**Hand-over after the visit to a garment maker's cutting room**

They want a straight knife cloth cutter: a mains machine that one person steers by hand through a stack of cloth on a table. Their old ones are heavy, and blades come out for sharpening several times a shift. Other cutting rooms ask for the same, so plan for 2,000 a year.

What it has to do:
- Cut stacks up to 140 mm high, bottom ply included, anywhere on cloth 1.8 m wide.
- Follow curves down to 100 mm radius.
- Lift the bottom ply no more than 15 mm, and pass 1 mm steps where tables join.
- Hold the top ply down at any stack height, set to within 2 mm.
- Resharpen on the table, blade in place, in under 5 seconds.

Loads and duty:
- Thick denim drags on the knife with up to 100 N along the blade. Cuts last a minute or two, with pauses between.
- The cutter pushes with up to 100 N and bears down with up to 50 N.
- It is carried in one hand, with jerks up to 160 N. Mass at most 9 kg.
- A lamp rail hangs 560 mm above the table. The machine must pass under it in every setting.

Surroundings: dry, indoors, full of lint. No oil may reach the cloth. Cutters wear a steel-mesh glove on the free hand.

Supply: 230 V, 50 Hz, single phase, through their detachable leads with IEC C13 connectors. Touchable metal must be earthed.

Price: middle of the market. It must not feel cheap, but it is a working tool.

The maker has a general machine shop with sheet metal, welding, turning, milling, gear cutting and grinding. Outside firms do castings, forgings, extrusions, plastics and rubber, heat treatment, plating and painting. Motors, bearings and electrical parts come from catalogues.

The designer's answer:

## What the stack asks for

- **Power.** I start from a 32 mm stroke at 2,850 rpm: 2 × 0.032 × 47.5 = 3.04 m/s mean. At 100 N of drag that is 304 W at the blade.
- **Shaking.** Blade, crosshead, pin and screw weigh about 45 g. Their peak acceleration is 298² × 0.016 × (1 + 16/72) ≈ 1,740 m/s², so about 80 N.
- **Steering.** 100 N forwards at handle height, 212 mm above the table, with the base snagged: 20 N·m at the foot of the upright.

A 45 mm stroke would cut faster, but the inertia force rises to about 118 N and the blade tip lifts 13 mm further from the base.

## Getting through cloth 1.8 m wide

| Question | Chosen | Alternative | Why it loses |
|---|---|---|---|
| Carrying the motor over the stack | thin upright that follows the blade through its own cut | arm reaching round the cloth | 0.9 m reach to mid-cloth; 100 N gives 90 N·m |
| Rotation to stroke | crank and 72 mm link | slotted yoke | its block slides at up to 4.8 m/s; the link's small end only rocks 13° each way |
| Sharpener drive | rubber wheel pressed on the flywheel | second motor | more mass and wiring for a few seconds' use |
| Reversing the sharpener | screw with crossing left and right grooves | plain screw and reversing gears | needs a shift at both ends |
| Screw position | rises with the sharpener into tubes | fixed below the housing | would hang in the cloth's path |

The upright is 6 mm wide and 24.5 mm deep, with the blade in a 2 mm slot. Hard strips line the slot and back the blade. The section modulus with the slot cut is about 277 mm³, so 20 N·m gives 72 MPa. At 45 HRC the steel yields above 1,000 MPa, so it carries that easily.

The base is 12 mm high on four rollers that stand 2 mm proud. Its nose is a separate lip on a leaf spring, with a 0.3 mm edge that rests on the table. The blade dips 5.5 mm below the base surface through a slotted throat plate, so the last ply is reached.

## Blade drive without oil on the cloth

The crank pin runs in a sealed 698 bearing. The crosshead slides between two bronze V guides, which take the link's side thrust: 100 N × tan 13° = 23 N. A wick feeds a small well in the crosshead. A cast baffle shields the friction wheel from this oil.

Two windows beside the crank pin balance the link's big end and about half the reciprocating mass.

## Sharpening in seconds

Two 7 mm abrasive belts, one for each bevel, travel down the running blade and back.

- The 64 mm flywheel turns the 24 mm rubber wheel at 7,600 rpm. An 8:14 gear pair gives 4,340 rpm at the square shaft, and a 15:45 pair gives 1,450 rpm at the screw.
- With a 6 mm lead the head moves at 145 mm/s. It sinks 158 mm and returns in about 2.2 s without slip.
- A pointed shuttle follows the groove and swivels into the other one at each end.
- At the top, the arms ride up a flare on the upright and lift the belts off the blade.

The head must never meet the presser foot. The lock lever therefore admits the start rod only when its pawl sits in the deepest notch, which is the foot's lowest position. A screw on the returning head trips the lever and ends the cycle.

## Holding the top ply

A 5 mm square rod carries the foot. A sprung pawl holds it in notches 1.25 mm apart, up to 160 mm above the base.

The pawl's underside and the notch face below it are square to the rod, and only their upper sides slope. Vee notches would let the foot ride up at about 35 N of lift, by estimate, and drag can lift with 100 N. In a raised notch the pawl bears on about 1 mm², so 100 N gives 100 MPa; the lever's C45 yields above 300.

## Materials and processes at 2,000 a year

| Pieces | Material | Process and what it asks |
|---|---|---|
| Base, lip, housings, cover, sharpener head, loop | aluminium A380 | die cast; draft, even walls, stock on machined seats |
| Upright | 42CrMo4 | investment cast, slit, 45 HRC, ends ground |
| Blade, throat plate | O1 tool steel | laser cut, 60 and 56 HRC, ground |
| Slot strips, lip spring | spring steel | laser cut from hardened strip |
| Flywheel, motor shaft | C45 | turned; keyed together |
| Link, crosshead, handle bracket | 7075-T6 | milled; round inside corners |
| V guides, feed bushes, drive gear | phosphor bronze | machined from bar |
| Feed screw; shuttle | C45; O1 | grooves cut, induction hardened; turned and hardened |
| Pinion; its mating gear | C45; brass C360 | hobbed |
| Presser rod; foot | 16MnCr5; stainless 301 | case hardened; cut and bent |
| Terminal block; switch box | PA6-GF30 V0; PC-ABS V0 | moulded; draft, no undercuts |
| Handle; wheel tyre | phenolic; NBR | moulded on metal cores |

Bought: 750 W two-pole motor set with thermal cut-out, ball bearings, sintered bushes, 12 µF capacitor with plastic stud, 16 A switch with plastic lever and bush, C14 inlet, fuse, belts, pins and screws, with polyamide ones for the lid of the switch box.

## Order of assembly

1. Build the motor between front and rear housings, with the mains leads laid first.
2. Fit crosshead and guides, flywheel with its pin, then the link.
3. Add oiler, loop, terminal block and switch box. The upright's flange later covers the box screws.
4. Fit the blade, let it line up the upright, then tighten the upright's screws.
5. Add handle and base, then the complete sharpener. Hook in the arm spring and test the earth.

## Check against the brief

| Target | Verdict |
|---|---|
| 140 mm stack | met: 160 mm under the locked foot, 175 mm under the parked sharpener |
| Bottom ply cut | reached by the blade; cut quality to be tested |
| Curves of 100 mm radius | to be tested; blade and upright span 35.5 mm, a 1.6 mm bow on that curve |
| Ply lift 15 mm | met: 12 mm |
| 1 mm table steps | missed: the lip edge can rise about 5 mm but meets an upward step head-on, and the heads of the two screws in the lip clear the table by just 0.7 mm, those of the two in the base by 1.05 mm. The lip's underside must ramp up past 1 mm at its edge and those heads be raised; whether the edge still slips under the cloth must be tested. The roller forks clear the table by just 1 mm, so both their ends are bevelled by 1.5 mm and don't catch on the step |
| Foot set within 2 mm | met: 1.25 mm steps and about 0.4 mm of play |
| Top ply held down | missed at full drag: the pawl holds 100 N of lift, but the foot bends too far under it, see below |
| Resharpen in 5 s | 2.2 s calculated; wheel slip, and whether one pass restores the edge, to be tested |
| 100 N drag | about 500 W expected at the shaft against 304 W; heating to be tested |
| 100 N push, 50 N down | upright met: 72 MPa against 1,000; handle not shown: its stud's 6.4 mm neck bears about 125 MPa with both loads at mid-grip, 210 at the grip's end, and notch, tightening and fatigue have to be worked out |
| 160 N carrying jerk | met: 160 × 104 / 4 = 4,160 N·mm on the 94 mm³ of the loop's bar gives 44 MPa against a yield of about 160, with about 0.5 kN per M4 screw. The loop clears the motor by 45 mm and is 96 mm wide inside, for a whole hand; 20 mm would be enough only for fingers |
| 9 kg | met by estimate: 7.6 kg |
| 560 mm rail | met: 496 mm, or 503 mm with the foot fully raised |
| 230 V, C13 lead | met: C14 inlet for 10 A; 750 W draws 4.7 A even at a power factor of 0.7 |
| Earthed metal | frame earthed at the motor band; continuity to be tested. Metal on the plastic switch box would stand unearthed, so its switch lever and bush, nuts, lid screws and capacitor stud are plastic too; whether their threads hold against the shaking is to be tested |
| No oil on cloth | to be tested; nothing wipes the blade or feed screw below their oiled guides, so wipers must be added if oil creeps down |
| Lint | not shown: the vents have no screen; how fast they clog must be tested |
| Middle price | not costed; to be done before release |

Weak spots, all still open:
- The motor's 750 W is a short-time peak. The fan cannot shed that heat for long; two-minute cuts with the usual pauses must be tried.
- The thin upright is soft sideways: 20 N at its top bends it about 1 mm. Test how far the cut strays, and widen the upright if it's too much.
- At the top of its stroke the blade's front corner is 28.5 mm above the base, so low plies are cut during only part of each stroke. If they tear, the stroke must be shortened, as the blade's tip already comes within 6.5 mm of the table.
- The higher belt passes that corner by only 0.8 mm. The tolerances must be added up, and the screw's groove lengthened if they use that up.
- Drag can lift with 100 N. At the blade, 48 mm from the rod, that bends the foot's 1.5 mm sheet up by about 5 mm, and the rod adds to it. Both must be made stiffer, and how far they still bend under that pull must be tested.
- The presser rod only partly guards the edge, so the mesh glove stays necessary. The foot must carry a finger guard reaching up to the sharpener; how it passes the head, and the housing above when the foot is raised, has to be worked out.

The model below still lacks the finger guard, the ramped lip with its raised screw heads, and the stiffer foot and rod. All of them hold up its release: the guard for safety, the others for the work you asked of the machine.

design.py (build123d, millimetres) builds the pieces and their assembly, and ends with product, the parts list, where each made piece names the folder of its shop programs. Its other words: bodies: what moves as one, the first standing still; joins: how the copies of a body hold; joints: a tree, each at 0 in the pose drawn; stops: copies that meet at the end of a range; loops: pins that close a linkage; couples: gears, screws, belts and cables; followers: pushed along until they touch; springs: their two ends; cables: drawn only; order: each copy with the way it comes from, and how far; show: about six seconds of the product at work; yearly: how many are made in a year; spec: the ratings, loads, sizes and flows of such a product. Part 1 of 4:

FILE: design.py
"""Straight knife cloth cutter. x runs across, y from the nose to the handle, z up."""
from functools import cache
from math import acos, atan, atan2, cos, degrees, hypot, pi, radians, sin, sqrt, tan

from build123d import *


UP, DOWN, FORE, AFT, LEFT, RIGHT = (0, 0, 1), (0, 0, -1), (0, -1, 0), (0, 1, 0), (-1, 0, 0), (1, 0, 0)
SIDES = (1, -1)
CUT, ON_BASE = Mode.SUBTRACT, (Align.CENTER, Align.CENTER, Align.MIN)
PITCH = {3: 0.5, 4: 0.7, 5: 0.8, 6: 1, 8: 1.25}
CLEAR = {3: 3.4, 4: 4.5, 5: 5.5, 8: 9}
TIGHT, KNURL, PLAY, BACKLASH = 0.03, 0.06, 0.05, 0.12  # plain and knurled press fits and running fits, all taken on the shaft; gear teeth
DRIVE = 0.02  # press fit of small pins; holes for bought ones are reamed this much under
DRAFT, CORE_DRAFT, STOCK, WALL = 1.5, 2, 0.5, 3  # die castings

# Base
BASE_RIM, BASE_EDGE, BASE_TOP, LIP_Y = 2, 3.5, 12, -14
BASE_LOW, BASE_HIGH = (80, -58, 141), (63, -51, 128)  # half width, nose, tail
CARRIERS = [(s * 48.5, y) for y in (12.5, 114) for s in SIDES]
LIP_EDGE, LIP_STOCK, LIP_SEAM = 0.3, 1.3, 0.1
LEAF_T, LEAF_W, LEAF_X, LEAF_Y, LEAF_Z, LEAF_BEND = 0.5, 9, 24, (-1.5, -20), 3.2, -11  # the leaf on which the lip hinges: its screws in base and lip, its top
LIP_TILT = degrees(atan(BASE_RIM / (LEAF_BEND - BASE_LOW[1])))  # lays the lip's edge on the table
ROLLER_D, ROLLER_L, AXLE_D, ROLLER_ARMS = 8, 25, 3, (19, 12)  # front and rear rollers from their screws
FORK_W, FORK_T, FORK_TOP = 35, 6, 7
SEAT_W, SEAT_R, THROAT_Y, HEEL_Y, THROAT_T, HEEL_Z = 24, 4, (-12, 2), (2, 38), 2.8, 6
THROAT_SCREWS = [(s * 7, -6) for s in SIDES]
HEEL_SCREWS = [(s * 7.5, y) for y in (9, 31) for s in SIDES]

# Standard and blade
WEB = [(1.8, 7), (3, 14), (3, 24), (0.8, 31.5)]  # half of the teardrop
FLARE, FLARE_Y, FLARE_W = [(2, 193), (7.5, 207), (7.5, 226)], 20, 8  # lifts the belts off the blade at the top
FLANGE_Z, FLANGE_W, FLANGE_Y, GRIND = (226, 232), 44, (-2, 58), 0.4
FLANGE_SCREWS = [(s * 13, y) for y in (2.5, 13.4) for s in SIDES]
SLOT_W, SLOT_Y, SLIDE_T, BACK_T, SLIDE_Y, SLIDE_Z = 2, 21, 0.5, 0.9, 6, (7, 231)
RIVET_Y, RIVET_Z = 18.5, (20, 105, 190)
BLADE_T, BLADE_W, BLADE_Y, BLADE_TIP, BLADE_RAKE, BEVEL = 0.8, 20, -4, 6.5, 2, 16

# Motor
AXIS_Z, MOTOR_R, BAND_Y, BAND_BORE, SPIGOT_D, SPIGOT_L = 353, 62, (38, 96), 111.9, 116, 3
RING_Y, RING_R, VENT_W, VENT_END = 4, 59.5, 3.6, 31
VENTS = [a for a in range(0, 211, 15) if a % 90 != 45]
TIE_R, TIE_SEAT, TIE_ANGLES = 51, 30, (45, 135, 225, 315)
STACK_Y, STACK_L, STATOR_D, ROTOR_D, ROTOR_BORE, STATOR_SCREW_AT = 48.5, 45, 112, 60, 18, (210, 70)  # the windings stand 3 mm from the nearest metal
FRONT_BEARING_Y, REAR_BEARING_Y, TAIL_Y, FAN_Y, KNOB_Y, FRONT_SEAT, WAVE_H = 19, 136, 152, 112, 154, 34.98, 1.6
SHAFT_Y = 5.5
SHAFT = [(11.98, 13.7), (15.005, 10.8), (21, 18.5), (ROTOR_BORE + 0.04, 63.5), (16.1, 24), (12.005, 12), (10.1, 18)]  # bearing seats k5
KEY_W, KEY_L, KEY_AT = 4, 10, 7  # DIN 6885 key
LOOP_Y, LOOP_TOP, LOOP_FOOT, LOOP_SCREW_Y, LOOP_ANGLE = 48, 468, 4.5, 61, 30  # a whole hand fits in
BLOCK_W, BLOCK_Y, BLOCK_Z, BLOCK_SCREW_Y, BLOCK_SEAM = 52, (75, 111), (420, 437), 80.5, 97
INLET_Z, INLET_W, INLET_H = 425, 27.5, 20  # cut-out of an IEC 60320 C14 inlet
EARTH_AT, LEADS_AT = (80, 83), (100, 88)  # angle and y on the band

# Crank drive, all inside the housings
CRANK, LINK_L, LINK_Y, LINK_T = 16, 72, -1, 6
FLYWHEEL_D, FLYWHEEL_T = 64, 11
WRIST_Z = AXIS_Z - CRANK - LINK_L
BOLT_DROP, VEE_Y, VEE_TIP, CROSSHEAD_T = 22, 6, 9, 8
GUIDE_X, GUIDE_T, GUIDE_Z, GUIDE_SCREW_X, GUIDE_SCREW_Z = (6, 16.5), 9, (247, 300), 13, (260, 287)
GUIDE_SEAT = VEE_Y + GUIDE_T / 2

# Housings
JOINT_Y, COLUMN_W, COLUMN_Y, COLUMN_Z, PAD_Z, CUP_R = -3, 48, (-24, 20), (232, 236), 290, 45
GIB_Z, OIL_AT, PLUG_AT = (251, 273), (51, 0.4, 343), (57.5, 1, 330)
OIL_TUBE, DRIP_Z = (8.5, 49.5), 316.7  # start and length along the oilway; its height over the crosshead's well
MOUNTS = [(s * x, z) for x, z in ((20.5, 262), (40.5, 350)) for s in SIDES]
MOUNT_SEAT, RIB_TOP, SHELF_Z, BULGE_Y = -9, 399, (297, 304), -39
BULGE = [(-10, 301), (-38, 301), (-46, 316), (-43, 336), (-30, 349), (-10, 349)]
COVER_Y, COVER_STEP, COVER_TOP = (-59, -39.5), 5, 303
COVER = [(15.5, 236), (15.5, 293), (-1, 293), (-1, COVER_TOP), (-37, COVER_TOP), (-37, 257), (-16, 236)]
COVER_SCREWS, COVER_SEAT = [(-20, 249), (-20, 295)], -49
BOX, BOX_X, BOX_WALL = [(21, 233.5), (64, 233.5), (70, PAD_Z), (21, PAD_Z)], (-68, 24), 2.5
BOX_INSIDE = [(y + sy * BOX_WALL, z + sz * BOX_WALL) for (y, z), sy, sz in zip(BOX, (1, -0.9, -1.1, 1), (1, 1, -1, -1))]
BOX_DRAFT, BOX_SCREW_X, BOX_SCREW_Y, BOX_LEADS_Y, SWITCH_AT = 0.6, 11, 30.6, 29, (45, 260)
POD_X, POD_Y, CAPACITOR_AT, FUSE_AT = -26, (45, 113), (-48.3, 262), (-13, 276)  # the capacitor lies in a wing of the box
LID, LID_SCREWS = [(20, 225), (114, 225), (114, 298.5), (20, 298.5)], [(y, z) for y in (32, 102) for z in (229.3, 294.2)]
HANDLE_Y, HANDLE_Z, HANDLE_L, FERRULE_D, FERRULE_L, BRACKET_SCREWS = 92, 212, 91, 19, 14, (40, 52)

# Sharpener; its gearing lies inside
SQUARE_AT, FEED_AT, GUIDE_ROD_AT = (-9, -21), (-9, -39), (10, -30)
SQUARE, ROD_TOP, TUBE_TOPS = 5, 470, (494, 472)
HELIX, HELIX_MODULE, HELIX_TEETH, HELIX_W = 45, 1, (8, 14), 9
HELIX_CENTRES = HELIX_MODULE * sum(HELIX_TEETH) / 2 / cos(radians(HELIX))
# The carrier swings the wheel along the drive gear's axis, so that the teeth stay in mesh while the tyre wears by 0.8.
WHEEL_D, WHEEL_GAP, SQUEEZE, PIVOT_ARM, CARRIER_Y, CARRIER_R = 24, 0.5, 0.15, 12, (-15.5, -0.9), 5.5
WHEEL_X = SQUARE_AT[0] - HELIX_CENTRES - PLAY
WHEEL_Z = AXIS_Z - sqrt(((FLYWHEEL_D + WHEEL_D) / 2 + WHEEL_GAP) ** 2 - WHEEL_X**2)
CARRIER_THROW = degrees((WHEEL_GAP + SQUEEZE) * (FLYWHEEL_D + WHEEL_D) / 2 / (AXIS_Z - WHEEL_Z) / PIVOT_ARM)  # lays a new tyre on the flywheel
PIVOT_X, PIVOT_BOSS_Y, GREASE_AT = WHEEL_X - PIVOT_ARM, (-45, -27), (-22.5, 321)
PRESS_AT, PRESS_LUG_Z, PRESS_SEATS, PRESS_D = (WHEEL_X - 3, -8), (284, 292), (290, WHEEL_Z - 6.8), 4.8
# The start rod passes the lock lever only while the foot is down, and latches under it; its cam then lets the tyre onto the flywheel.
# The returning head nudges the lock lever aside with the trip screw, the rod springs up and its cam lifts the tyre off.
START_AT, START_D, START_NECK, START_STROKE, START_LATCHED, PADDLE_Z, PADDLE_T = (-30, -46), 5, 3.6, 5.5, 5, 308.5, 2
START_GUIDES, CAM_D, CAM_Z, CAM_SLOPE, WAIST_D = (259, 283, 290.5), 9, (296.8, 299), 30, 4
TRIP_AT, TRIP_TOP = (-20, -56.4), 233.2
MODULE, PINION, PULLEY_GEAR, FEED_GEAR, GEAR_W, GEAR_BORE = 0.6, 15, 30, 45, 3, 4.5
PULLEYS = [(-s * SQUARE_AT[0], SQUARE_AT[1]) for s in SIDES]  # they turn opposite ways, so that both belts run off the edge; the left one sits on the square shaft
FEED_D, LEAD, TURNS, GROOVE_W, GROOVE_ROOT, SHUTTLE_Z = 10, 6, 26.5, 1.5, 7, 243
EASE, PARK = (2, 0.25), 0.25  # lead and turns that ease the groove into each end; turns of full lead that lie before the parked head
GROOVE = [EASE, *[(LEAD, 1)] * int(TURNS), (LEAD, TURNS % 1), EASE]
TRAVEL, OVERRUN = (TURNS - 2 * PARK) * LEAD, PARK * LEAD + EASE[0] * EASE[1]  # takes both belts past the blade's corner at the top of its stroke
FEED_Z, FEED_BUSH_Z, FEED_BUSH_L, BUSH_D = 196.5, (237, 294), 11, 12
FEED = [(4, 5.2), (3, 1.2), (5 - PLAY, 17.6), (6 + KNURL, 3.3), (7 - PLAY, 3.4), (FEED_D - PLAY, 250)]
GROOVE_START = SHUTTLE_Z - OVERRUN - FEED_Z
HEAD = [(-21.5, -10), (-21.5, -25), (-26, -31), (-26, -47), (-17, -56), (12, -56), (21.5, -46), (21.5, -10), (0, -6.5)]
HEAD_Z, HEAD_FLOOR, SKIRT_Z, LID_T = (213, 224), 217, 203, 3
HEAD_SCREWS = [(0, -10.7), (17.5, -34.5), (5.5, -52)]
PULLEY_D, IDLER_D, BELT_W, BELT_T, BELT_SPAN, BELT_Z = 12, 10, 7, 0.5, 63, (197.7, 190.3)
# The arm spring presses each shoe and its belt on the bevel. The arm's nose meets the standard only when the blade has lost 3.5 mm.
ARM_T, ARM_Z, ARM_W, ARM_L, ARM_LIFT, NOSE_R = 6, 206.9, 9, 75, 3, 3
ARM_PARK = BEVEL + ARM_LIFT
SHOE_X = Vector(-PULLEYS[0][0], BLADE_Y - PULLEYS[0][1]).rotate(Axis.Z, BEVEL).X + BELT_T
SHOE_Y, SHOE_T, SHOE_R, SHOE_PINS = (9.5, 22.5), 6, 2, [(-7.5, y) for y in (13, 19)]
NOSE_AT = tuple(Vector(FLARE[1][0] + NOSE_R - PULLEYS[0][0], FLARE_Y - PULLEYS[0][1]).rotate(Axis.Z, ARM_PARK))[:2]
PLUNGER_D, PLUNGER_Y, TENSION_SEAT, TAKE_UP, POST_D, HOOK_Z = 4, (55, 79), 38, (-4, 2.5), 2.5, 215.2  # the idler's slide: pushed in to change a belt, out as it stretches

# Presser foot
PRESSER_AT, PRESSER, PRESSER_Z, PRESSER_LIFT = (10.5, -44.5), 5, (28, 333), 161
RACK_PITCH, RACK_SLOPE, RACK_PLAY, RACK_DEEP, HOME_DEEP = 1.25, 45, 0.12, 0.5, 1.4  # notches, square against lift and sloped above, and the deeper one in which the foot is down
LOCK_AT, LOCK_Z, LOCK_T, LOCK_SPRING_X = (2, -54), 235, 2, -18.5
FOOT_T, FOOT_TOP, FOOT_SCREWS, FOOT_X, FOOT_SLOPE, FOOT_R = 1.5, 42, (32, 38), (-8, 14), 13, 6


def facing(point, way):
    """A place whose z axis points that way."""
    return Plane(point, x_dir=UP if way in (LEFT, RIGHT) else RIGHT if abs(way[0]) < 1e-9 else AFT, z_dir=way).location


def point(place, x=0, y=0, z=0):
    return tuple((place * Pos(x, y, z)).position)


def heading(place, sign=1):
    return tuple(place.z_axis.direction * sign)


def front(y):
    return Plane.XZ.offset(-y)


def round_axis(r, angle):
    """x and z of a point at that radius and angle from the motor's axis."""
    return r * cos(radians(angle)), AXIS_Z + r * sin(radians(angle))


def on_band(angle, y, above=0):
    """A point on the motor band and the way in."""
    x, z = round_axis(MOTOR_R + above, angle)
    return (x, y, z), (-cos(radians(angle)), 0, -sin(radians(angle)))


def outline(points, r=0):
    with BuildSketch() as sketch:
        turn = sum(a[0] * b[1] - a[1] * b[0] for a, b in zip(points, points[1:] + points[:1]))
        Polygon(*(points if turn > 0 else points[::-1]), align=None)
        if r:
            fillet(sketch.vertices(), r)
    return sketch.sketch


def oblong(x0, x1, y0, y1, r=0):
    return outline([(x0, y0), (x1, y0), (x1, y1), (x0, y1)], r)


def disc(x, y, d):
    return Pos(x, y) * Face(Wire.make_circle(d / 2))


def wrap(circles, grow=0):
    """What lies inside a band round circles (x, y, r), which are listed counter-clockwise."""
    pairs = list(zip(circles, circles[1:] + circles[:1]))
    normals = [atan2(b[1] - a[1], b[0] - a[0]) - acos((a[2] - b[2]) / hypot(b[0] - a[0], b[1] - a[1])) for a, b in pairs]
    on = lambda c, t: (c[0] + (c[2] + grow) * cos(t), c[1] + (c[2] + grow) * sin(t))
    with BuildSketch() as sketch:
        with BuildLine():
            for (a, b), t0, t1 in zip(pairs, normals[-1:] + normals, normals):
                ThreePointArc(on(a, t0), on(a, t0 + (t1 - t0) % (2 * pi) / 2), on(a, t1))
                Line(on(a, t1), on(b, t1))
        make_face()
    return sketch.sketch


def slab(plane, face, depth, draft=0, mode=Mode.ADD, r=0):
    """Extrudes a face from a plane; it narrows by the draft, and its far edges are rounded by r."""
    face = (plane * face).face()
    way = plane.z_dir * (1 if depth > 0 else -1)
    solid = extrude(face if face.normal_at().dot(way) > 0 else -face, abs(depth), taper=draft, mode=Mode.PRIVATE)
    add(solid.fillet(r, solid.faces().sort_by(Axis((0, 0, 0), way))[-1].edges()) if r else solid, mode=mode)


def spun(points, rounds=()):
    """A body turned about z from (r, z) points; rounds: (point number, radius)."""
    with BuildPart() as body:
        with BuildSketch(Plane.XZ) as section:
            Polygon(*points, align=None)
            for k, r in rounds:
                fillet(section.vertices().sort_by_distance((*points[k], 0))[0], r)
        revolve(axis=Axis.Z)
    return body.part


def stepped(steps, edge=0.3):
    """A turned body of (diameter, length) steps, chamfered at both ends."""
    points, z = [], 0
    for d, length in steps:
        points += [(d / 2, z), (d / 2, z + length)]
        z += length
    first, last = points[0][0], points[-1][0]
    return spun([(0, 0), (first - edge, 0), (first, edge), *points[1:-1], (last, z - edge), (last - edge, z), (0, z)])


def barrel(points, rounds=()):
    """A body turned about the motor's axis from (r, y) points."""
    return facing((0, 0, AXIS_Z), AFT) * spun(points, rounds)


def drilled(at, along, d, depth, **more):
    return dict(at=at, along=along, d=d, depth=depth, **more)


def reamed(at, along, d, depth):
    return drilled(at, along, round(d - 0.2, 1), depth + 1, ream=d)


def tapped(at, along, m, length):
    return drilled(at, along, round(m - PITCH[m] + 0.01, 1), length + 2 * PITCH[m], tap=m, tap_depth=length)


def sunk(at, along, m, depth):
    return drilled(at, along, CLEAR[m], depth, countersink=2.24 * m + 0.1)


def drill(holes):
    """Cuts the holes of a list from the part that is being built."""
    for h in holes:
        with Locations(facing(h["at"], h["along"])):
            for d, depth in ((h.get("ream", h["d"]), h["depth"]), (h.get("tap"), h.get("tap_depth"))):
                if d:
                    Cylinder(d / 2, depth, align=ON_BASE, mode=CUT)
            if r := h.get("countersink", 0) / 2:
                Cone(r, 0.5, r - 0.5, align=ON_BASE, mode=CUT)


def finished(blank, holes):
    with BuildPart() as piece:
        add(blank)
        drill(holes)
    return piece.part


def plate(plan, thickness, holes=()):
    with BuildPart() as piece:
        extrude(plan, thickness, dir=UP)
        drill(holes)
    return piece.part


def ring(bore, d, length):
    with BuildPart() as piece:
        with BuildSketch():
            Circle(d / 2)
            Circle(bore / 2, mode=CUT)
        extrude(amount=length)
    return piece.part


def teeth(module, count, helix=0):
    """The section of an involute gear, with a tooth on +x."""
    lean = cos(radians(helix))
    pitch = module * count / 2 / lean
    base = pitch * lean / hypot(lean, tan(radians(20)))
    root, tip = pitch - 1.25 * module, pitch + module
    involute = lambda r: tan(acos(min(base / r, 1))) - acos(min(base / r, 1))
    half = lambda r: pi / 2 / count - BACKLASH / 2 / lean / pitch + involute(pitch) - involute(r)
    radii = [root + (tip - root) * k / 5 for k in range(6)]
    polar = lambda r, a: (r * cos(a), r * sin(a))
    with BuildSketch() as gear:
        with BuildLine():
            for a in [2 * pi * k / count for k in range(count)]:
                Spline([polar(r, a - half(r)) for r in radii])
                RadiusArc(polar(tip, a - half(tip)), polar(tip, a + half(tip)), -tip)
                Spline([polar(r, a + half(r)) for r in radii])
                RadiusArc(polar(root, a + half(root)), polar(root, a + 2 * pi / count - half(root)), -root)
        make_face()
    return gear.face()


def helical_teeth(count):
    """Right-hand teeth from z = 0, with a tooth on +x at half their width."""
    twist = degrees(HELIX_W * sin(radians(HELIX)) * 2 / (HELIX_MODULE * count))
    return Solid.extrude_linear_with_rotation(teeth(HELIX_MODULE, count, HELIX).rotate(Axis.Z, -twist / 2), (0, 0, 0), (0, 0, HELIX_W), twist)


# ---------------------------------------------------------------- base and standard

LEAF_SCREWS = [[(s * LEAF_X, y) for s in SIDES] for y in LEAF_Y]
SEAM_LEAN, SEAM_WALL_Z = (BASE_TOP - BASE_RIM) * tan(radians(DRAFT)), 4.5
LIP_RISE = LIP_TILT + degrees((2 * SEAM_LEAN + LIP_SEAM) / (BASE_TOP - LEAF_Z))  # closes the seam
LIP_PLACE = Pos(0, LEAF_BEND, LEAF_Z) * Rot(LIP_TILT, 0, 0) * Pos(0, -LEAF_BEND, -LEAF_Z)


def base_plan(half, tail, start):
    with BuildSketch() as plan:
        add(oblong(-half, half, start, tail))
        fillet(plan.vertices().group_by(Axis.Y)[-1], 6)
    return plan.face()


def base_body(start):
    with BuildPart() as body:
        loft([Plane.XY.offset(z) * base_plan(half, tail, start + SEAM_LEAN * (z == BASE_TOP)) for z, (half, nose, tail) in ((BASE_RIM, BASE_LOW), (BASE_EDGE, BASE_LOW), (BASE_TOP, BASE_HIGH))], ruled=True)
    return body.part


def base_room():
    with BuildPart() as room:
        add(Pos(0, 0, -WALL) * base_body(LIP_Y - 3))
        slab(Plane.XY.offset(BASE_TOP), oblong(-17, 17, -25, 43, 6), -BASE_TOP - 2, CORE_DRAFT, CUT)
        slab(Plane.XY.offset(BASE_TOP), oblong(-85, 85, -25, LIP_Y + 2.8), SEAM_WALL_Z - BASE_TOP, 3, CUT)
        for places, d, z in ((CARRIERS, 13, FORK_TOP), (LEAF_SCREWS[0], 10, LEAF_Z)):
            for x, y in places:
                slab(Plane.XY.offset(BASE_TOP), disc(x, y, d), z - BASE_TOP, 3, CUT)
        for rib in (oblong(-85, 85, 61.5, 65), *[oblong(s * 22.3, s * 25.7, LEAF_Y[0], 145) for s in SIDES]):
            slab(Plane.XY.offset(BASE_TOP), rib, BASE_EDGE - BASE_TOP, 3, CUT)
    return room.part


@cache
def base_casting():
    with BuildPart() as base:
        add(base_body(LIP_Y))
        add(base_room(), mode=CUT)
        for y0, floor in ((THROAT_Y[0], BASE_TOP - THROAT_T), (HEEL_Y[0], HEEL_Z)):
            slab(Plane.XY.offset(BASE_TOP), oblong(STOCK - SEAT_W / 2, SEAT_W / 2 - STOCK, y0 + STOCK, HEEL_Y[1] - STOCK, SEAT_R), floor + STOCK - BASE_TOP, 3, CUT)
        slab(Plane.XY.offset(BASE_TOP), oblong(-2, 2, BLADE_Y - 3, 20, 1.6), -BASE_TOP, CORE_DRAFT, CUT)  # the blade is changed through it, from below
    return base.part


BASE_LEAF_HOLES, LIP_HOLES = ([tapped((x, y, LEAF_Z), UP, 3, 5.3) for x, y in places] for places in LEAF_SCREWS)
BASE_POCKETS = [(oblong(-SEAT_W / 2 - 0.05, SEAT_W / 2 + 0.05, THROAT_Y[0] - 0.05, HEEL_Y[1] + 0.05, SEAT_R), BASE_TOP - THROAT_T),
                (oblong(-SEAT_W / 2 - 0.05, SEAT_W / 2 + 0.05, HEEL_Y[0] - 0.05, HEEL_Y[1] + 0.05, SEAT_R), HEEL_Z)]
BASE_HOLES = [*BASE_LEAF_HOLES, *[sunk((x, y, BASE_TOP), DOWN, 5, 8) for x, y in CARRIERS], *[sunk((x, y, BASE_RIM), UP, 4, 6) for x, y in HEEL_SCREWS],
              *[tapped((x, y, BASE_TOP - THROAT_T), DOWN, 3, 8) for x, y in THROAT_SCREWS]]

def make_base_plate():
    with BuildPart() as base:
        add(base_casting())
        for pocket, floor in BASE_POCKETS:
            slab(Plane.XY.offset(floor), pocket, BASE_TOP, mode=CUT)
        drill(BASE_HOLES)
    return base.part


def lip_plan(half, nose, end):
    with BuildSketch() as plan:
        with BuildLine():
            Polyline((half, LIP_Y - 1), (half, end), (-half, end), (-half, LIP_Y - 1))
            EllipticalCenterArc((0, LIP_Y - 1), half, LIP_Y - 1 - nose, start_angle=180, arc_size=180)
        make_face()
    return plan.face()


def lip_body(end, below):
    """A wedge that runs out in a feather edge all round the nose."""
    edge = BASE_RIM + LIP_EDGE
    with BuildPart() as body:
        loft([Plane.XY.offset(z) * lip_plan(half, nose, end - SEAM_LEAN * (z == BASE_TOP)) for z, (half, nose, tail) in ((BASE_RIM - below, BASE_LOW), (edge, BASE_LOW), (BASE_TOP, BASE_HIGH))], ruled=True)
        slab(Plane.YZ.offset(-90), outline([(LIP_Y - 2, BASE_TOP), (LIP_Y - 2, 20), (BASE_LOW[1] - 1, 20), (BASE_LOW[1] - 1, edge - 0.1)]), 180, mode=CUT)
    return body.part

def lip_room():
    with BuildPart() as room:
        add(Pos(0, 0, -2.5) * lip_body(LIP_Y + 3, 2))
        slab(Plane.XY.offset(BASE_TOP), oblong(-85, 85, LIP_Y - 3, 0), SEAM_WALL_Z - BASE_TOP, 3, CUT)
        for x, y in LEAF_SCREWS[1]:
            slab(Plane.XY.offset(BASE_TOP), disc(x, y, 9.5), LEAF_Z - BASE_TOP, 3, CUT)
    return room.part


def lip_casting():
    with BuildPart() as lip:
        add(lip_body(LIP_Y - LIP_SEAM, LIP_STOCK))
        add(lip_room(), mode=CUT)
    return lip.part


def make_base_lip():
    with BuildPart() as lip:
        add(lip_casting())
        split(bisect_by=Plane.XY.offset(BASE_RIM))
        drill(LIP_HOLES)
    return lip.part


def leaf_plan():
    inner, outer = LEAF_X - LEAF_W / 2, LEAF_X + LEAF_W / 2
    half = [(outer, LEAF_Y[1] - 5), (outer, LEAF_Y[0] + 5), (inner, LEAF_Y[0] + 5), (inner, LEAF_Y[1] + 3)]
    with BuildSketch() as plan:
        add(outline(half + [(-x, y) for x, y in half[::-1]], 2))
        with Locations(sum(LEAF_SCREWS, [])):
            Circle(CLEAR[3] / 2, mode=CUT)
    return plan.sketch


def make_lip_spring():  # holds the lip's edge on the table
    top = [(10, LEAF_Z), (LEAF_BEND, LEAF_Z), (LEAF_BEND - 20, LEAF_Z - 20 * tan(radians(LIP_TILT)))]
    with BuildPart() as leaf:
        slab(Plane.YZ.offset(-40), outline(top + [(y, z - LEAF_T) for y, z in top[::-1]]), 80)
        slab(Plane.XY, leaf_plan(), 5, mode=Mode.INTERSECT)
    return leaf.part


FORK_HOLES = [*[tapped((0, -arm, FORK_T), DOWN, 5, FORK_T + 2) for arm in ROLLER_ARMS], reamed((-FORK_W / 2, 0, FORK_T / 2), RIGHT, AXLE_D - DRIVE, FORK_W + 1)]


def fork_plan():
    gap = ROLLER_L / 2 + 0.3
    half = [(FORK_W / 2, -ROLLER_ARMS[0] - 6), (FORK_W / 2, 4), (gap, 4), (gap, -5.5)]
    return outline(half + [(-x, y) for x, y in half[::-1]], 1.5)


def make_roller_fork():
    with BuildPart() as fork:
        add(plate(fork_plan(), FORK_T, FORK_HOLES))
        for y, s in ((4, 1), (-ROLLER_ARMS[0] - 6, -1)):  # bevels that ride over a step between tables
            slab(Plane.YZ.offset(-FORK_W), outline([(y - 2.5 * s, -1), (y + s, 2.5), (y + s, -1)]), 2 * FORK_W, mode=CUT)
    return fork.part


def make_roller():
    with BuildPart() as roller:
        add(stepped([(ROLLER_D, ROLLER_L)], 0.5))
        Hole((AXLE_D + 0.1) / 2)
    return roller.part


THROAT_HOLES = [sunk((x, y, THROAT_T), DOWN, 3, THROAT_T + 2) for x, y in THROAT_SCREWS]


def throat_plan():
    with BuildSketch() as plan:
        add(oblong(-SEAT_W / 2, SEAT_W / 2, THROAT_Y[0], THROAT_Y[1] - 0.1))
        fillet(plan.vertices().group_by(Axis.Y)[0], SEAT_R)
        with Locations((0, THROAT_Y[1])):
            SlotOverall(2 * (THROAT_Y[1] - BLADE_Y + 1.5), 2.2, rotation=90, mode=CUT)
    return plan.sketch


def make_throat_plate():
    return plate(throat_plan(), THROAT_T, THROAT_HOLES)


@cache
def standard_casting():
    with BuildPart() as standard:
        with BuildSketch(Plane.XY.offset(BASE_TOP)) as web:
            Polygon(*WEB, *[(-x, y) for x, y in WEB[::-1]], align=None)
            fillet(web.vertices().filter_by_position(Axis.Y, WEB[1][1], WEB[2][1]), 20)
        extrude(amount=FLANGE_Z[0] - BASE_TOP)
        slab(front(FLARE_Y + FLARE_W / 2), outline(FLARE + [(-x, z) for x, z in FLARE[::-1]]), FLARE_W)
        slab(Plane.XY.offset(HEEL_Z - GRIND), oblong(-SEAT_W / 2, SEAT_W / 2, *HEEL_Y, SEAT_R), BASE_TOP - HEEL_Z + GRIND)
        slab(Plane.XY.offset(FLANGE_Z[0]), oblong(-FLANGE_W / 2, FLANGE_W / 2, *FLANGE_Y, 3), FLANGE_Z[1] - FLANGE_Z[0] + GRIND)
    return standard.part


STANDARD_HOLES = [*[drilled((x, y, FLANGE_Z[1]), DOWN, CLEAR[5], 8) for x, y in FLANGE_SCREWS], *[tapped((0, y, FLANGE_Z[1]), DOWN, 5, 8) for y in BRACKET_SCREWS],
                  *[tapped((x, y, HEEL_Z), UP, 4, 7.5) for x, y in HEEL_SCREWS], *[drilled((WEB[1][0], RIVET_Y, z), LEFT, 2, 8) for z in RIVET_Z]]


def make_standard():
    with BuildPart() as standard:
        add(standard_casting())
        split(bisect_by=Plane.XY.offset(HEEL_Z))
        split(bisect_by=Plane.XY.offset(FLANGE_Z[1]), keep=Keep.BOTTOM)
        slab(Plane.XY, oblong(-SLOT_W / 2, SLOT_W / 2, -10, SLOT_Y), 240, mode=CUT)
        drill(STANDARD_HOLES)
    return standard.part


def strip_plan(y0):
    """A strip in the standard's slot: y along x, z along y."""
    with BuildSketch() as plan:
        add(oblong(y0, SLOT_Y - 0.1, *SLIDE_Z, 0.5))
        with Locations([(RIVET_Y, z) for z in RIVET_Z]):
            Circle(1.05, mode=CUT)
    return plan.sketch


def make_knife_slide():
    return plate(strip_plan(SLIDE_Y), SLIDE_T)


def make_back_strip():  # takes the push of the cloth on the blade's back
    return plate(strip_plan(BLADE_Y + BLADE_W + 0.05), BACK_T)


BLADE_BOLT = WRIST_Z - BOLT_DROP - BLADE_TIP
BLADE_EDGE = [(0, BLADE_BOLT + 6), (0, BLADE_RAKE), (BLADE_W, 0)]


def blade_plan():
    with BuildSketch() as plan:
        Polygon(*BLADE_EDGE, (BLADE_W, BLADE_EDGE[0][1]), align=None)
        with Locations((VEE_Y - BLADE_Y, BLADE_BOLT + 5)):
            SlotCenterToCenter(10, 4.2, rotation=90, mode=CUT)  # open, so that the blade slides off its loosened screw
        chamfer(plan.vertices().group_by(Axis.Y)[-1].sort_by(Axis.X)[1:3], 2.5)  # leads it onto the screw
    return plan.sketch


def make_blade():
    with BuildPart() as blade:
        extrude(blade_plan(), BLADE_T / 2, both=True)
        rise = 5 * tan(radians(BEVEL))
        for a, b in zip(BLADE_EDGE, BLADE_EDGE[1:]):  # front and bottom edge, bevelled from both sides
            along = (Vector(b) - Vector(a)).normalized()
            across = Plane(Vector(a) - along * 5, x_dir=(-along.Y, along.X, 0), z_dir=along)
            slab(across, outline([(0, 0), (5, rise), (-1, rise), (-1, -rise), (5, -rise)]), (Vector(b) - Vector(a)).length + 10, mode=CUT)
    return blade.part


# ---------------------------------------------------------------- motor

def wedge(angle, r0, r1, y0, y1, w0, w1):
    """A radial blade of the die, w0 wide at y0 and w1 at y1."""
    x, z = round_axis(r0, angle)
    plane = Plane((x, 0, z), x_dir=AFT, z_dir=(cos(radians(angle)), 0, sin(radians(angle))))
    return Solid.extrude((plane * outline([(y0, -w0 / 2), (y1, -w1 / 2), (y1, w1 / 2), (y0, w0 / 2)], w1 / 3)).face(), plane.z_dir * (r1 - r0))


def notch(x, z, angle, d):
    """A recess for a screw head that is open to the outside."""
    with BuildSketch() as shape:
        with Locations(Location((x, z), angle) * Pos(10, 0)):
            SlotCenterToCenter(20, d)
    return shape.sketch


RIM_Y, FACE_Y = BAND_Y[0] + STOCK, JOINT_Y - STOCK
TIES = [round_axis(TIE_R, a) for a in TIE_ANGLES]


@cache
def motor_room():
    """What the rear half of the die forms on the front housing."""
    with BuildPart() as room:
        add(barrel([(0, FRONT_BEARING_Y + STOCK), (16.8, FRONT_BEARING_Y + STOCK), (17.2, 31), (21.5, 31), (22.3, 16), (39, 16), (45, RING_Y + 3.5), (55.5, RING_Y + 3.5), (57.5, RIM_Y), (0, RIM_Y)], [(4, 1), (5, 2), (6, 2), (7, 2)]))
        for x, z in TIES:
            slab(front(0), disc(x, z, 17), -34, CORE_DRAFT, CUT)
        slab(front(RIM_Y), outline([(44, 339.5), (54.5, 339.5), (48.5, 325), (37.5, 325)], 1.5), RIM_Y - 5, 1)
        slab(front(0), disc(WHEEL_X, WHEEL_Z, 36), -15, CORE_DRAFT, CUT)
        slab(front(0), oblong(-21, 21, PAD_Z, 325), -14, CORE_DRAFT, CUT)
        for s in SIDES:  # pockets behind the guides
            for z0, z1 in ((247, 255), (265, 282)):
                slab(front(COLUMN_Y[1]), oblong(s * 10, s * 21, z0, z1, 2), 6.5, 3, r=1)
            slab(front(COLUMN_Y[1]), oblong(s * 17.4, s * 21.6, 234.5, 289, 1.5), 8.5, 3)
            slab(front(COLUMN_Y[1]), oblong(s * 10, s * 21, 234.5, 252, 2), 3, 3)
            slab(front(RIM_Y), oblong(s * 15, s * 21.5, 294.5, 310, 2), RIM_Y - 13.5, 1)
        slab(Plane.YZ.offset(-90), outline([(COLUMN_Y[1], 200), (RIM_Y, 200), (RIM_Y, PAD_Z - 0.3), (COLUMN_Y[1], PAD_Z - 0.9)]), 180)
        for s in SIDES:
            for z in GUIDE_SCREW_Z:
                slab(front(COLUMN_Y[1]), disc(s * GUIDE_SCREW_X, z, 3.2), 8, DRAFT)
    return room.part


@cache
def front_housing_casting():
    with BuildPart() as lobes:  # for the oil cup and the friction wheel
        slab(front(RIM_Y), oblong(30, 70, 320, OIL_AT[2] + 1), RIM_Y - FACE_Y, DRAFT)
        slab(front(RIM_Y), outline(BULGE, 4), RIM_Y - FACE_Y, 1)
        slab(front(RIM_Y), disc(WHEEL_X, WHEEL_Z, 34), RIM_Y - FACE_Y, 1)
        add(barrel([(0, FACE_Y), (61, FACE_Y), (MOTOR_R - 0.1, RIM_Y), (0, RIM_Y)]), mode=Mode.INTERSECT)
    with BuildPart() as cup:  # for the flywheel
        add(barrel([(0, FACE_Y), (41.5, FACE_Y), (41, 5), (36, 12.5), (14.5, 12.5), (14, 20), (0, 20)], [(2, 3), (3, 1.5)]))
        for x, z in MOUNTS[2:]:
            slab(front(14), disc(x, z, 9.5), 14 - FACE_Y, CORE_DRAFT, CUT)
            slab(front(FACE_Y), disc(x, z, 3.2), -9, DRAFT)
    with BuildPart() as housing:
        add(barrel([(0, FACE_Y), (CUP_R, FACE_Y), (CUP_R + 1, RING_Y), (RING_R, RING_Y), (MOTOR_R, RIM_Y), (0, RIM_Y)], [(2, 3), (3, 4)]))
        add(lobes.part)
        slab(front(RIM_Y), oblong(-COLUMN_W / 2 - 0.7, COLUMN_W / 2 + 0.7, COLUMN_Z[0] - 1.2, 330, 2), RIM_Y - FACE_Y, 1)
        add(motor_room(), mode=CUT)
        add(cup.part, mode=CUT)
        slab(front(FACE_Y), disc(WHEEL_X, WHEEL_Z, 28.5), FACE_Y - 11.5, CORE_DRAFT, CUT)
        slab(front(FACE_Y), disc(PIVOT_X, WHEEL_Z, 11.5), FACE_Y - 0.5, CORE_DRAFT, CUT)
        slab(front(FACE_Y), oblong(-17.4, 17.4, 239, 330, 2), FACE_Y - GUIDE_SEAT + STOCK, CORE_DRAFT, CUT)
        for s in SIDES:
            slab(front(FACE_Y), oblong(s * 16.8, s * 21, 235, 242, 1.5), FACE_Y - 8, CORE_DRAFT, CUT)
        for channel in (oblong(-6.8, 6.8, 225, 295, 2), oblong(-16.5, 16.5, 290, 295.2, 2)):
            slab(front(FACE_Y), channel, FACE_Y - 16.5, CORE_DRAFT, CUT, 0.8)
        slab(front(12), oblong(-11, -8.2, 310.6, 319.5, 1), 12, CORE_DRAFT)  # keeps the guides' oil from the tyre
        for angle in VENTS:
            add(wedge(angle, 54, 70, 0, VENT_END, VENT_W + 0.6, VENT_W - 0.8), mode=CUT)
        for angle, (x, z) in zip(TIE_ANGLES, TIES):
            slab(front(FACE_Y), disc(x, z, 11.5) if angle == 225 else notch(x, z, angle, 11.5), FACE_Y - TIE_SEAT, DRAFT, CUT)
    return housing.part


GUIDE_POCKET = oblong(-GUIDE_X[1] - 0.2, GUIDE_X[1] + 0.2, GUIDE_Z[0] - 4, GUIDE_Z[1] + 10, 4.5)
OILWAY = Plane(PLUG_AT, x_dir=(DRIP_Z - PLUG_AT[2], 0, PLUG_AT[0]), z_dir=Vector(0, VEE_Y, DRIP_Z) - Vector(PLUG_AT)).location  # slopes from the plug to the crosshead
FRONT_HOLES = [*[drilled((x, TIE_SEAT, z), AFT, CLEAR[5], 6) for x, z in TIES], *[tapped((x, JOINT_Y, z), AFT, 4, 9) for x, z in MOUNTS],
               *[tapped((s * GUIDE_SCREW_X, GUIDE_SEAT, z), AFT, 4, 11) for s in SIDES for z in GUIDE_SCREW_Z],
               *[tapped((s * 24.2, VEE_Y, z), (-s, 0, 0), 4, 9) for s in SIDES for z in GIB_Z],
               *[tapped((x, y, COLUMN_Z[0]), UP, 5, 10) for x, y in FLANGE_SCREWS], *[tapped((s * BOX_SCREW_X, BOX_SCREW_Y, PAD_Z), UP, 4, 9) for s in SIDES],
               drilled((0, BOX_LEADS_Y, PAD_Z), UP, 9, 9), drilled((-24.2, VEE_Y, WRIST_Z - BOLT_DROP), RIGHT, 6, 9),  # for the leads, and for the key of the blade's screw
               tapped(OIL_AT, DOWN, 4, 7), drilled(OIL_AT, DOWN, 2.5, 15), {**tapped(point(OILWAY, z=-2.5), heading(OILWAY), 4, 9.5), "countersink": 11.3}, drilled(PLUG_AT, heading(OILWAY), 3.1, 34)]


def make_front_housing():
    with BuildPart() as housing:
        add(front_housing_casting())
        split(bisect_by=front(JOINT_Y), keep=Keep.BOTTOM)
        split(bisect_by=front(BAND_Y[0]))
        split(bisect_by=Plane.XY.offset(COLUMN_Z[0]))
        slab(Plane.XY.offset(PAD_Z), oblong(-30, 30, COLUMN_Y[1] + 0.5, 45), -2, mode=CUT)
        slab(front(BAND_Y[0]), disc(0, AXIS_Z, SPIGOT_D), SPIGOT_L + 0.5, mode=CUT)
        slab(front(FRONT_BEARING_Y), disc(0, AXIS_Z, FRONT_SEAT), -15, mode=CUT)  # seat of bearing 6202
        slab(front(GUIDE_SEAT), GUIDE_POCKET, 20, mode=CUT)
        drill(FRONT_HOLES)
    return housing.part


BAND_L = BAND_Y[1] - BAND_Y[0]
BAND = [(SPIGOT_D - PLAY, SPIGOT_L), (2 * MOTOR_R, BAND_L), (SPIGOT_D - PLAY, SPIGOT_L)]
BAND_PLACE = facing((0, BAND_Y[0] - SPIGOT_L, AXIS_Z), AFT)


def band_hole(kind, angle, y, *sizes):
    point, way = on_band(angle, y)
    return kind((point[0], AXIS_Z - point[2], y - BAND_Y[0] + SPIGOT_L), (way[0], -way[2], 0), *sizes)


BAND_HOLES = [*[band_hole(tapped, a, y, 4, 7.5) for a, y in ((LOOP_ANGLE, LOOP_SCREW_Y), (180 - LOOP_ANGLE, LOOP_SCREW_Y), (90, BLOCK_SCREW_Y), EARTH_AT)],
              band_hole(tapped, *STATOR_SCREW_AT, 5, 8), band_hole(drilled, *LEADS_AT, 8, 9)]


def band_blank():
    with BuildPart() as band:
        add(stepped(BAND))
        Hole(BAND_BORE / 2)
    return band.part


def make_motor_band():
    return finished(band_blank(), BAND_HOLES)


REAR_RIM, BOSS_Y, DIMPLE_Y = BAND_Y[1] - STOCK, 102, 120
REAR_VENTS = [round_axis(29, a) for a in range(0, 360, 30)]


@cache
def rear_room():
    with BuildPart() as room:
        add(barrel([(0, REAR_RIM), (57.5, REAR_RIM), (57.3, 101), (40.5, TAIL_Y - 3.5), (20.5, TAIL_Y - 3.5), (19.8, REAR_BEARING_Y - 1), (15.7, REAR_BEARING_Y - 1), (15.3, 147.1), (0, 147.1)], [(3, 5), (4, 2)]))
        for x, z in TIES:
            slab(front(140), disc(x, z, 11.6), 140 - BOSS_Y, DRAFT, CUT)
            slab(front(BOSS_Y), disc(x, z, 4.1), -14, DRAFT)
        slab(front(REAR_RIM), oblong(-15.5, 15.5, 400, 411.3, 2), -12, 3)
    return room.part


@cache
def rear_housing_casting():
    with BuildPart() as housing:
        add(barrel([(0, REAR_RIM), (MOTOR_R, REAR_RIM), (MOTOR_R - 0.6, 101), (43.5, TAIL_Y), (0, TAIL_Y)], [(2, 10), (3, 8)]))
        half, floor = INLET_W / 2, INLET_Z - INLET_H / 2 + 0.1
        cheek = [(19, 400), (19, BLOCK_Z[0]), (half, BLOCK_Z[0]), (half, floor)]
        slab(front(REAR_RIM), outline(cheek + [(-x, z) for x, z in cheek[::-1]], 1), REAR_RIM - BLOCK_Y[1], DRAFT)  # carries the terminal block, and cradles the inlet
        add(rear_room(), mode=CUT)
        for x, z, d in [(x, z, 11) for x, z in REAR_VENTS] + [(0, AXIS_Z, 13)]:
            slab(front(TAIL_Y), disc(x, z, d), 5, 3, CUT)
        for x, z in TIES:  # dimples behind the tie screws
            slab(front(TAIL_Y), disc(x, z, 8), TAIL_Y - DIMPLE_Y, DRAFT, CUT)
    return housing.part


REAR_HOLES = [tapped((x, BOSS_Y, z), AFT, 5, 11) for x, z in TIES]


def make_rear_housing():
    with BuildPart() as housing:
        add(rear_housing_casting())
        split(bisect_by=front(BAND_Y[1]), keep=Keep.BOTTOM)
        slab(front(BAND_Y[1]), disc(0, AXIS_Z, SPIGOT_D), -SPIGOT_L - 0.5, mode=CUT)
        slab(front(REAR_BEARING_Y + 10 + WAVE_H), disc(0, AXIS_Z, 32), 15, mode=CUT)  # seat in which bearing 6201 floats on its wave washer
        drill(REAR_HOLES)
    return housing.part


SHAFT_HOLES = [tapped((0, 0, 0), UP, 5, 13)]
KEY_FLOOR = SHAFT[0][0] / 2 - 2.5


def make_motor_shaft():
    with BuildPart() as shaft:
        add(stepped(SHAFT, 0.5))
        with BuildSketch(Plane((0, KEY_FLOOR, KEY_AT), x_dir=UP, z_dir=AFT)):
            SlotOverall(KEY_L, KEY_W)
        extrude(amount=5, mode=CUT)
        drill(SHAFT_HOLES)
    return shaft.part


FAN_HOLES, KNOB_HOLES = [reamed((0, 0, 0), UP, 16, 14)], [reamed((0, 0, 0), UP, 10, 16)]


def fan_moulding():
    with BuildPart() as fan:
        add(spun([(7.5, 0), (42, 0), (41.95, 2), (10.9, 2), (10.6, 13), (7.8, 13)]))
        for k in range(10):
            slab(Plane.XY.offset(2).rotated((0, 0, 36 * k)), oblong(18, 41, -0.9, 0.9), 10, 1)
    return fan.part


def make_fan():
    return finished(fan_moulding(), FAN_HOLES)

def knob_moulding():
    return spun([(4.8, 0), (7.3, 0), (7.5, 12), (11.8, 12), (12, 0), (14.3, 0), (14, 14.5), (4.5, 14.5)], [(6, 2)])


def make_turning_knob():  # turns the motor by hand for a blade change; smooth, as it spins
    return finished(knob_moulding(), KNOB_HOLES)


def loop_opening():
    with BuildSketch() as opening:
        Polygon((-50.4, 376), (50.4, 376), (48, LOOP_TOP - 8), (-48, LOOP_TOP - 8), align=None)
        fillet(opening.vertices().group_by(Axis.Y)[-1], 10)
        add(disc(0, AXIS_Z, 2 * MOTOR_R))
    return opening.sketch


@cache
def loop_casting():
    with BuildPart() as bow:
        with BuildSketch(front(LOOP_Y)) as arch:
            Polygon((-58.5, 378), (58.5, 378), (56, LOOP_TOP), (-56, LOOP_TOP), align=None)
            fillet(arch.vertices().group_by(Axis.Y)[-1], 18)
        extrude(amount=8, both=True)
        slab(Plane.YZ.offset(-70), outline([(LOOP_Y - 7.4, 378), (LOOP_Y + 7.4, 378), (LOOP_Y + 5, LOOP_TOP + 1), (LOOP_Y - 5, LOOP_TOP + 1)]), 140, mode=Mode.INTERSECT)
        fillet(bow.edges().filter_by(lambda e: e.center().Z > 396 and abs(e.tangent_at(0.5).Y) < 0.5), 3)
    with BuildPart() as loop:
        for s in SIDES:
            slab(Plane.XY.offset(376), oblong(s * 47, s * 64, LOOP_Y - 8, LOOP_SCREW_Y + 7, 3), 30, CORE_DRAFT)
        slab(front(80), disc(0, AXIS_Z, 2 * (MOTOR_R + LOOP_FOOT)), 50, mode=Mode.INTERSECT)
        add(bow.part)
        slab(front(80), loop_opening(), 50, mode=CUT)
    return loop.part


LOOP_SCREWS = [on_band(a, LOOP_SCREW_Y, LOOP_FOOT) for a in (LOOP_ANGLE, 180 - LOOP_ANGLE)]
LOOP_HOLES = [sunk(point, way, 4, 6) for point, way in LOOP_SCREWS]


def make_carrying_loop():
    return finished(loop_casting(), LOOP_HOLES)

def block_room():
    """The wiring room, the notch in the 2 mm wall that the inlet snaps into, and two pockets that keep the walls even."""
    low, high = AXIS_Z + 55, INLET_Z + INLET_H / 2
    with BuildPart() as room:
        slab(Plane.XY.offset(low), oblong(-17, 17, BLOCK_Y[0] + 2.5, BLOCK_Y[1] - 1.7, 1), high - low, 1)
        slab(Plane.XY.offset(BLOCK_Z[1]), disc(0, BLOCK_SCREW_Y - 0.5, 9.6), low - BLOCK_Z[1], 1, CUT)
        for pocket in (oblong(-INLET_W / 2 - 0.1, INLET_W / 2 + 0.1, BLOCK_Y[1] - 5, BLOCK_Y[1] + 3), *[oblong(s * 19.5, s * 23.6, BLOCK_Y[0] + 2.5, BLOCK_Y[1] - 2.5, 1) for s in SIDES]):
            slab(Plane.XY.offset(BLOCK_Z[0]), pocket, high - BLOCK_Z[0], 1)
        slab(Plane.XY.offset(low), disc(0, BLOCK_SCREW_Y, 4.9), BLOCK_Z[1] - low, 0.5)
    return room.part


def make_terminal_block():
    with BuildPart() as block:
        slab(Plane.XY.offset(BLOCK_Z[0]), oblong(-BLOCK_W / 2, BLOCK_W / 2, *BLOCK_Y, 1.5), BLOCK_Z[1] - BLOCK_Z[0], 1)
        fillet(block.edges().group_by(Axis.Z)[-1], 0.8)
        slab(Plane.XY.offset(BLOCK_Z[0]), oblong(-19.2, 19.2, BLOCK_Y[0] + 0.3, BAND_Y[1] - 0.3, 0.8), -10, 1)
        slab(front(100), disc(0, AXIS_Z, 2 * MOTOR_R), 30, mode=CUT)
        for s in SIDES:  # seam
            slab(Plane.XY.offset(BLOCK_Z[1]), oblong(s * (BLOCK_W / 2 - 0.7), s * BLOCK_W, BLOCK_SEAM - 0.6, BLOCK_SEAM + 0.6), BLOCK_Z[0] - BLOCK_Z[1], 1, CUT)
        add(block_room(), mode=CUT)
    return block.part


def make_box_lid():
    return plate(lid_plan(), 2)


def lid_plan():
    with BuildSketch() as plan:
        add(outline(LID, 3.5))
        with Locations(LID_SCREWS):
            Circle(CLEAR[3] / 2, mode=CUT)
    return plan.sketch


def pod_plan(wall):
    return oblong(POD_Y[0], POD_Y[1] - wall, BOX[0][1] + wall, PAD_Z - wall, 3.5 - 0.4 * wall)


def box_room():
    with BuildPart() as room:
        for plan, end in ((outline(BOX_INSIDE, 2.5), BOX_X[1]), (pod_plan(BOX_WALL), POD_X)):
            slab(Plane.YZ.offset(BOX_X[0]), plan, end - BOX_X[0] - BOX_WALL, BOX_DRAFT, r=1)
    return room.part


@cache
def box_moulding():
    (y, z), r = SWITCH_AT, 6.1
    with BuildPart() as box:
        for plan, end in ((outline(BOX, 3.5), BOX_X[1]), (pod_plan(0), POD_X)):
            slab(Plane.YZ.offset(BOX_X[0]), plan, end - BOX_X[0], BOX_DRAFT)
        slab(Plane.YZ.offset(BOX_X[0]), lid_plan(), BOX_WALL)
        add(box_room(), mode=CUT)
        slab(Plane.YZ.offset(BOX_X[1]), disc(y, z, 2 * r), -BOX_WALL, mode=CUT)  # for an M12 toggle switch
        slab(Plane.YZ.offset(BOX_X[1]), oblong(y - 0.8, y + 0.8, z + r - 0.8, z + r + 1), -BOX_WALL)  # keys its bush
    return box.part


def on_box(x, z, foot, lean=0):
    """A place that looks out of a rear wall of the box, which rises from y = foot."""
    return Pos(BOX_X[0], foot + (z - BOX[0][1]) * tan(lean), z) * Rot(-degrees(lean), 0, 0) * Rot(0, 0, -BOX_DRAFT) * facing((x - BOX_X[0], 0, 0), AFT)


BOX_PLACE = Pos(BOX_X[0], 0, PAD_Z) * Rot(0, -BOX_DRAFT, 0) * Pos(-BOX_X[0], 0, -PAD_Z)  # its drafted top lies flat on the pad
STUD_SEAT, FUSE_SEAT = on_box(*CAPACITOR_AT, POD_Y[1]), on_box(*FUSE_AT, BOX[1][0], atan((BOX[2][0] - BOX[1][0]) / (PAD_Z - BOX[1][1])))
BOX_HOLES = [*[drilled((s * BOX_SCREW_X, BOX_SCREW_Y, PAD_Z), DOWN, CLEAR[4], 6) for s in SIDES], drilled((0, BOX_LEADS_Y, PAD_Z), DOWN, 9.2, 6),
             *[drilled((s * BOX_SCREW_X, BOX_SCREW_Y, BOX[0][1]), UP, 10.5, 7) for s in SIDES],
             *[drilled(point(seat), heading(seat, -1), d, 7) for seat, d in ((STUD_SEAT, 8.5), (FUSE_SEAT, 12.2))]]


def make_switch_box():
    return finished(box_moulding(), BOX_HOLES)


BRACKET_W = 20
BRACKET = [(33, FLANGE_Z[0]), (33, 219.5), (70, 219.5), (76, HANDLE_Z - 10), (HANDLE_Y, HANDLE_Z - 10), (HANDLE_Y, FLANGE_Z[0])]
BRACKET_HOLES = [*[sunk((0, y, BRACKET[1][1]), UP, 5, 9) for y in BRACKET_SCREWS], tapped((0, HANDLE_Y, HANDLE_Z), FORE, 8, 22)]


def bracket_plan():
    with BuildSketch() as side:
        Polygon(*BRACKET, align=None)
        fillet(side.vertices().sort_by_distance((*BRACKET[2], 0))[0], 6)
        fillet(side.vertices().group_by(Axis.X)[-1], 2)
    return side.sketch


def make_handle_bracket():
    with BuildPart() as bracket:
        extrude(Plane.YZ * bracket_plan(), BRACKET_W / 2, both=True)
        drill(BRACKET_HOLES)
    return bracket.part


STUD = [(8, 12), (6.4, 2), (FERRULE_D, FERRULE_L), (12, 79)]


def make_handle_stud():
    return stepped(STUD, 0.8)


def make_handle():
    with BuildPart() as handle:
        add(spun([(0, 0), (FERRULE_D / 2, 0), (10, 16), (14.6, HANDLE_L), (0, HANDLE_L)], [(2, 100), (3, 13)]))
        add(Pos(0, 0, -sum(length for d, length in STUD[:3])) * make_handle_stud(), mode=CUT)
    return handle.part


# ---------------------------------------------------------------- crank drive

HUB_L, KEYWAY = FRONT_BEARING_Y, 7.8
FLYWHEEL_HOLES = [reamed((0, CRANK, 0), UP, 7, FLYWHEEL_T + 1)]


def flywheel_windows():
    """Two windows beside the crank pin balance the link's big end and half of what goes up and down."""
    with BuildSketch() as windows:
        Circle(FLYWHEEL_D / 2 - 4)
        Circle(11.5, mode=CUT)
        for web in (oblong(-9, 9, -40, 40), oblong(-40, 40, -40, 0)):
            add(web, mode=CUT)
        fillet(windows.vertices().filter_by(lambda v: hypot(v.X, v.Y) > 12), 4.5)
        fillet(windows.vertices().filter_by(lambda v: hypot(v.X, v.Y) < 12), 4.5)
    return windows.faces()


def flywheel_blank():
    with BuildPart() as wheel:
        add(stepped([(FLYWHEEL_D, FLYWHEEL_T), (20, HUB_L - FLYWHEEL_T)], 0.5))
        Hole(6)
        slab(Plane.XY, disc(0, 0, 17), SHAFT_Y - 0.3, mode=CUT)
    return wheel.part


def make_flywheel():
    with BuildPart() as wheel:
        add(flywheel_blank())
        slab(Plane.XY, oblong(-KEY_W / 2, KEY_W / 2, -KEYWAY, 0), HUB_L, mode=CUT)
        extrude(flywheel_windows(), FLYWHEEL_T, dir=UP, mode=CUT)
        drill(FLYWHEEL_HOLES)
    return wheel.part


CRANK_PIN = [(7.995, LINK_T - 0.2), (10.4, -LINK_Y), (7.035, FLYWHEEL_T - 0.5)]  # seat of bearing 698, its shoulder, and the end that is pressed in on the bench
CRANK_PIN_HOLES = [tapped((0, 0, 0), UP, 4, 8.5)]


def make_crank_pin():
    return finished(stepped(CRANK_PIN), CRANK_PIN_HOLES)


LINK_BORES = [(0, 18.985), (LINK_L, 9.97)]  # bearing 698 and a sintered bush 6 x 10


def link_plan():
    with BuildSketch() as plan:
        Circle(12.5)
        with Locations((0, -LINK_L)):
            Circle(7.5)
        Polygon((-4.5, 0), (-3.5, -LINK_L), (3.5, -LINK_L), (4.5, 0), align=None)
        fillet(plan.vertices().filter_by(lambda v: 3 < abs(v.X) < 5), 10)
    return plan.sketch


def make_link():
    with BuildPart() as link:
        extrude(link_plan(), LINK_T)
        for y, d in LINK_BORES:
            with Locations((0, -y)):
                Hole(d / 2)
    return link.part


CROSSHEAD_Y = (-BOLT_DROP - 5, -14, 10)  # end of the tab, ends of the vees
INSERT_D, INSERT_L = 4.9, 4.6  # wire thread insert M4
CROSSHEAD_HOLES = [reamed((0, 0, CROSSHEAD_T / 2), DOWN, 5.97, CROSSHEAD_T + 1), drilled((BLADE_T / 2, -BOLT_DROP, 0), RIGHT, 4.2, 8.4, tap=INSERT_D, tap_depth=7, pitch=PITCH[4]),
                   drilled((0, CROSSHEAD_Y[2], 0), FORE, 3, 4.5, countersink=6), drilled((-VEE_TIP, CROSSHEAD_Y[2] - 3.7, 0), RIGHT, 1.5, 2 * VEE_TIP)]  # oil well and its ways to both guides
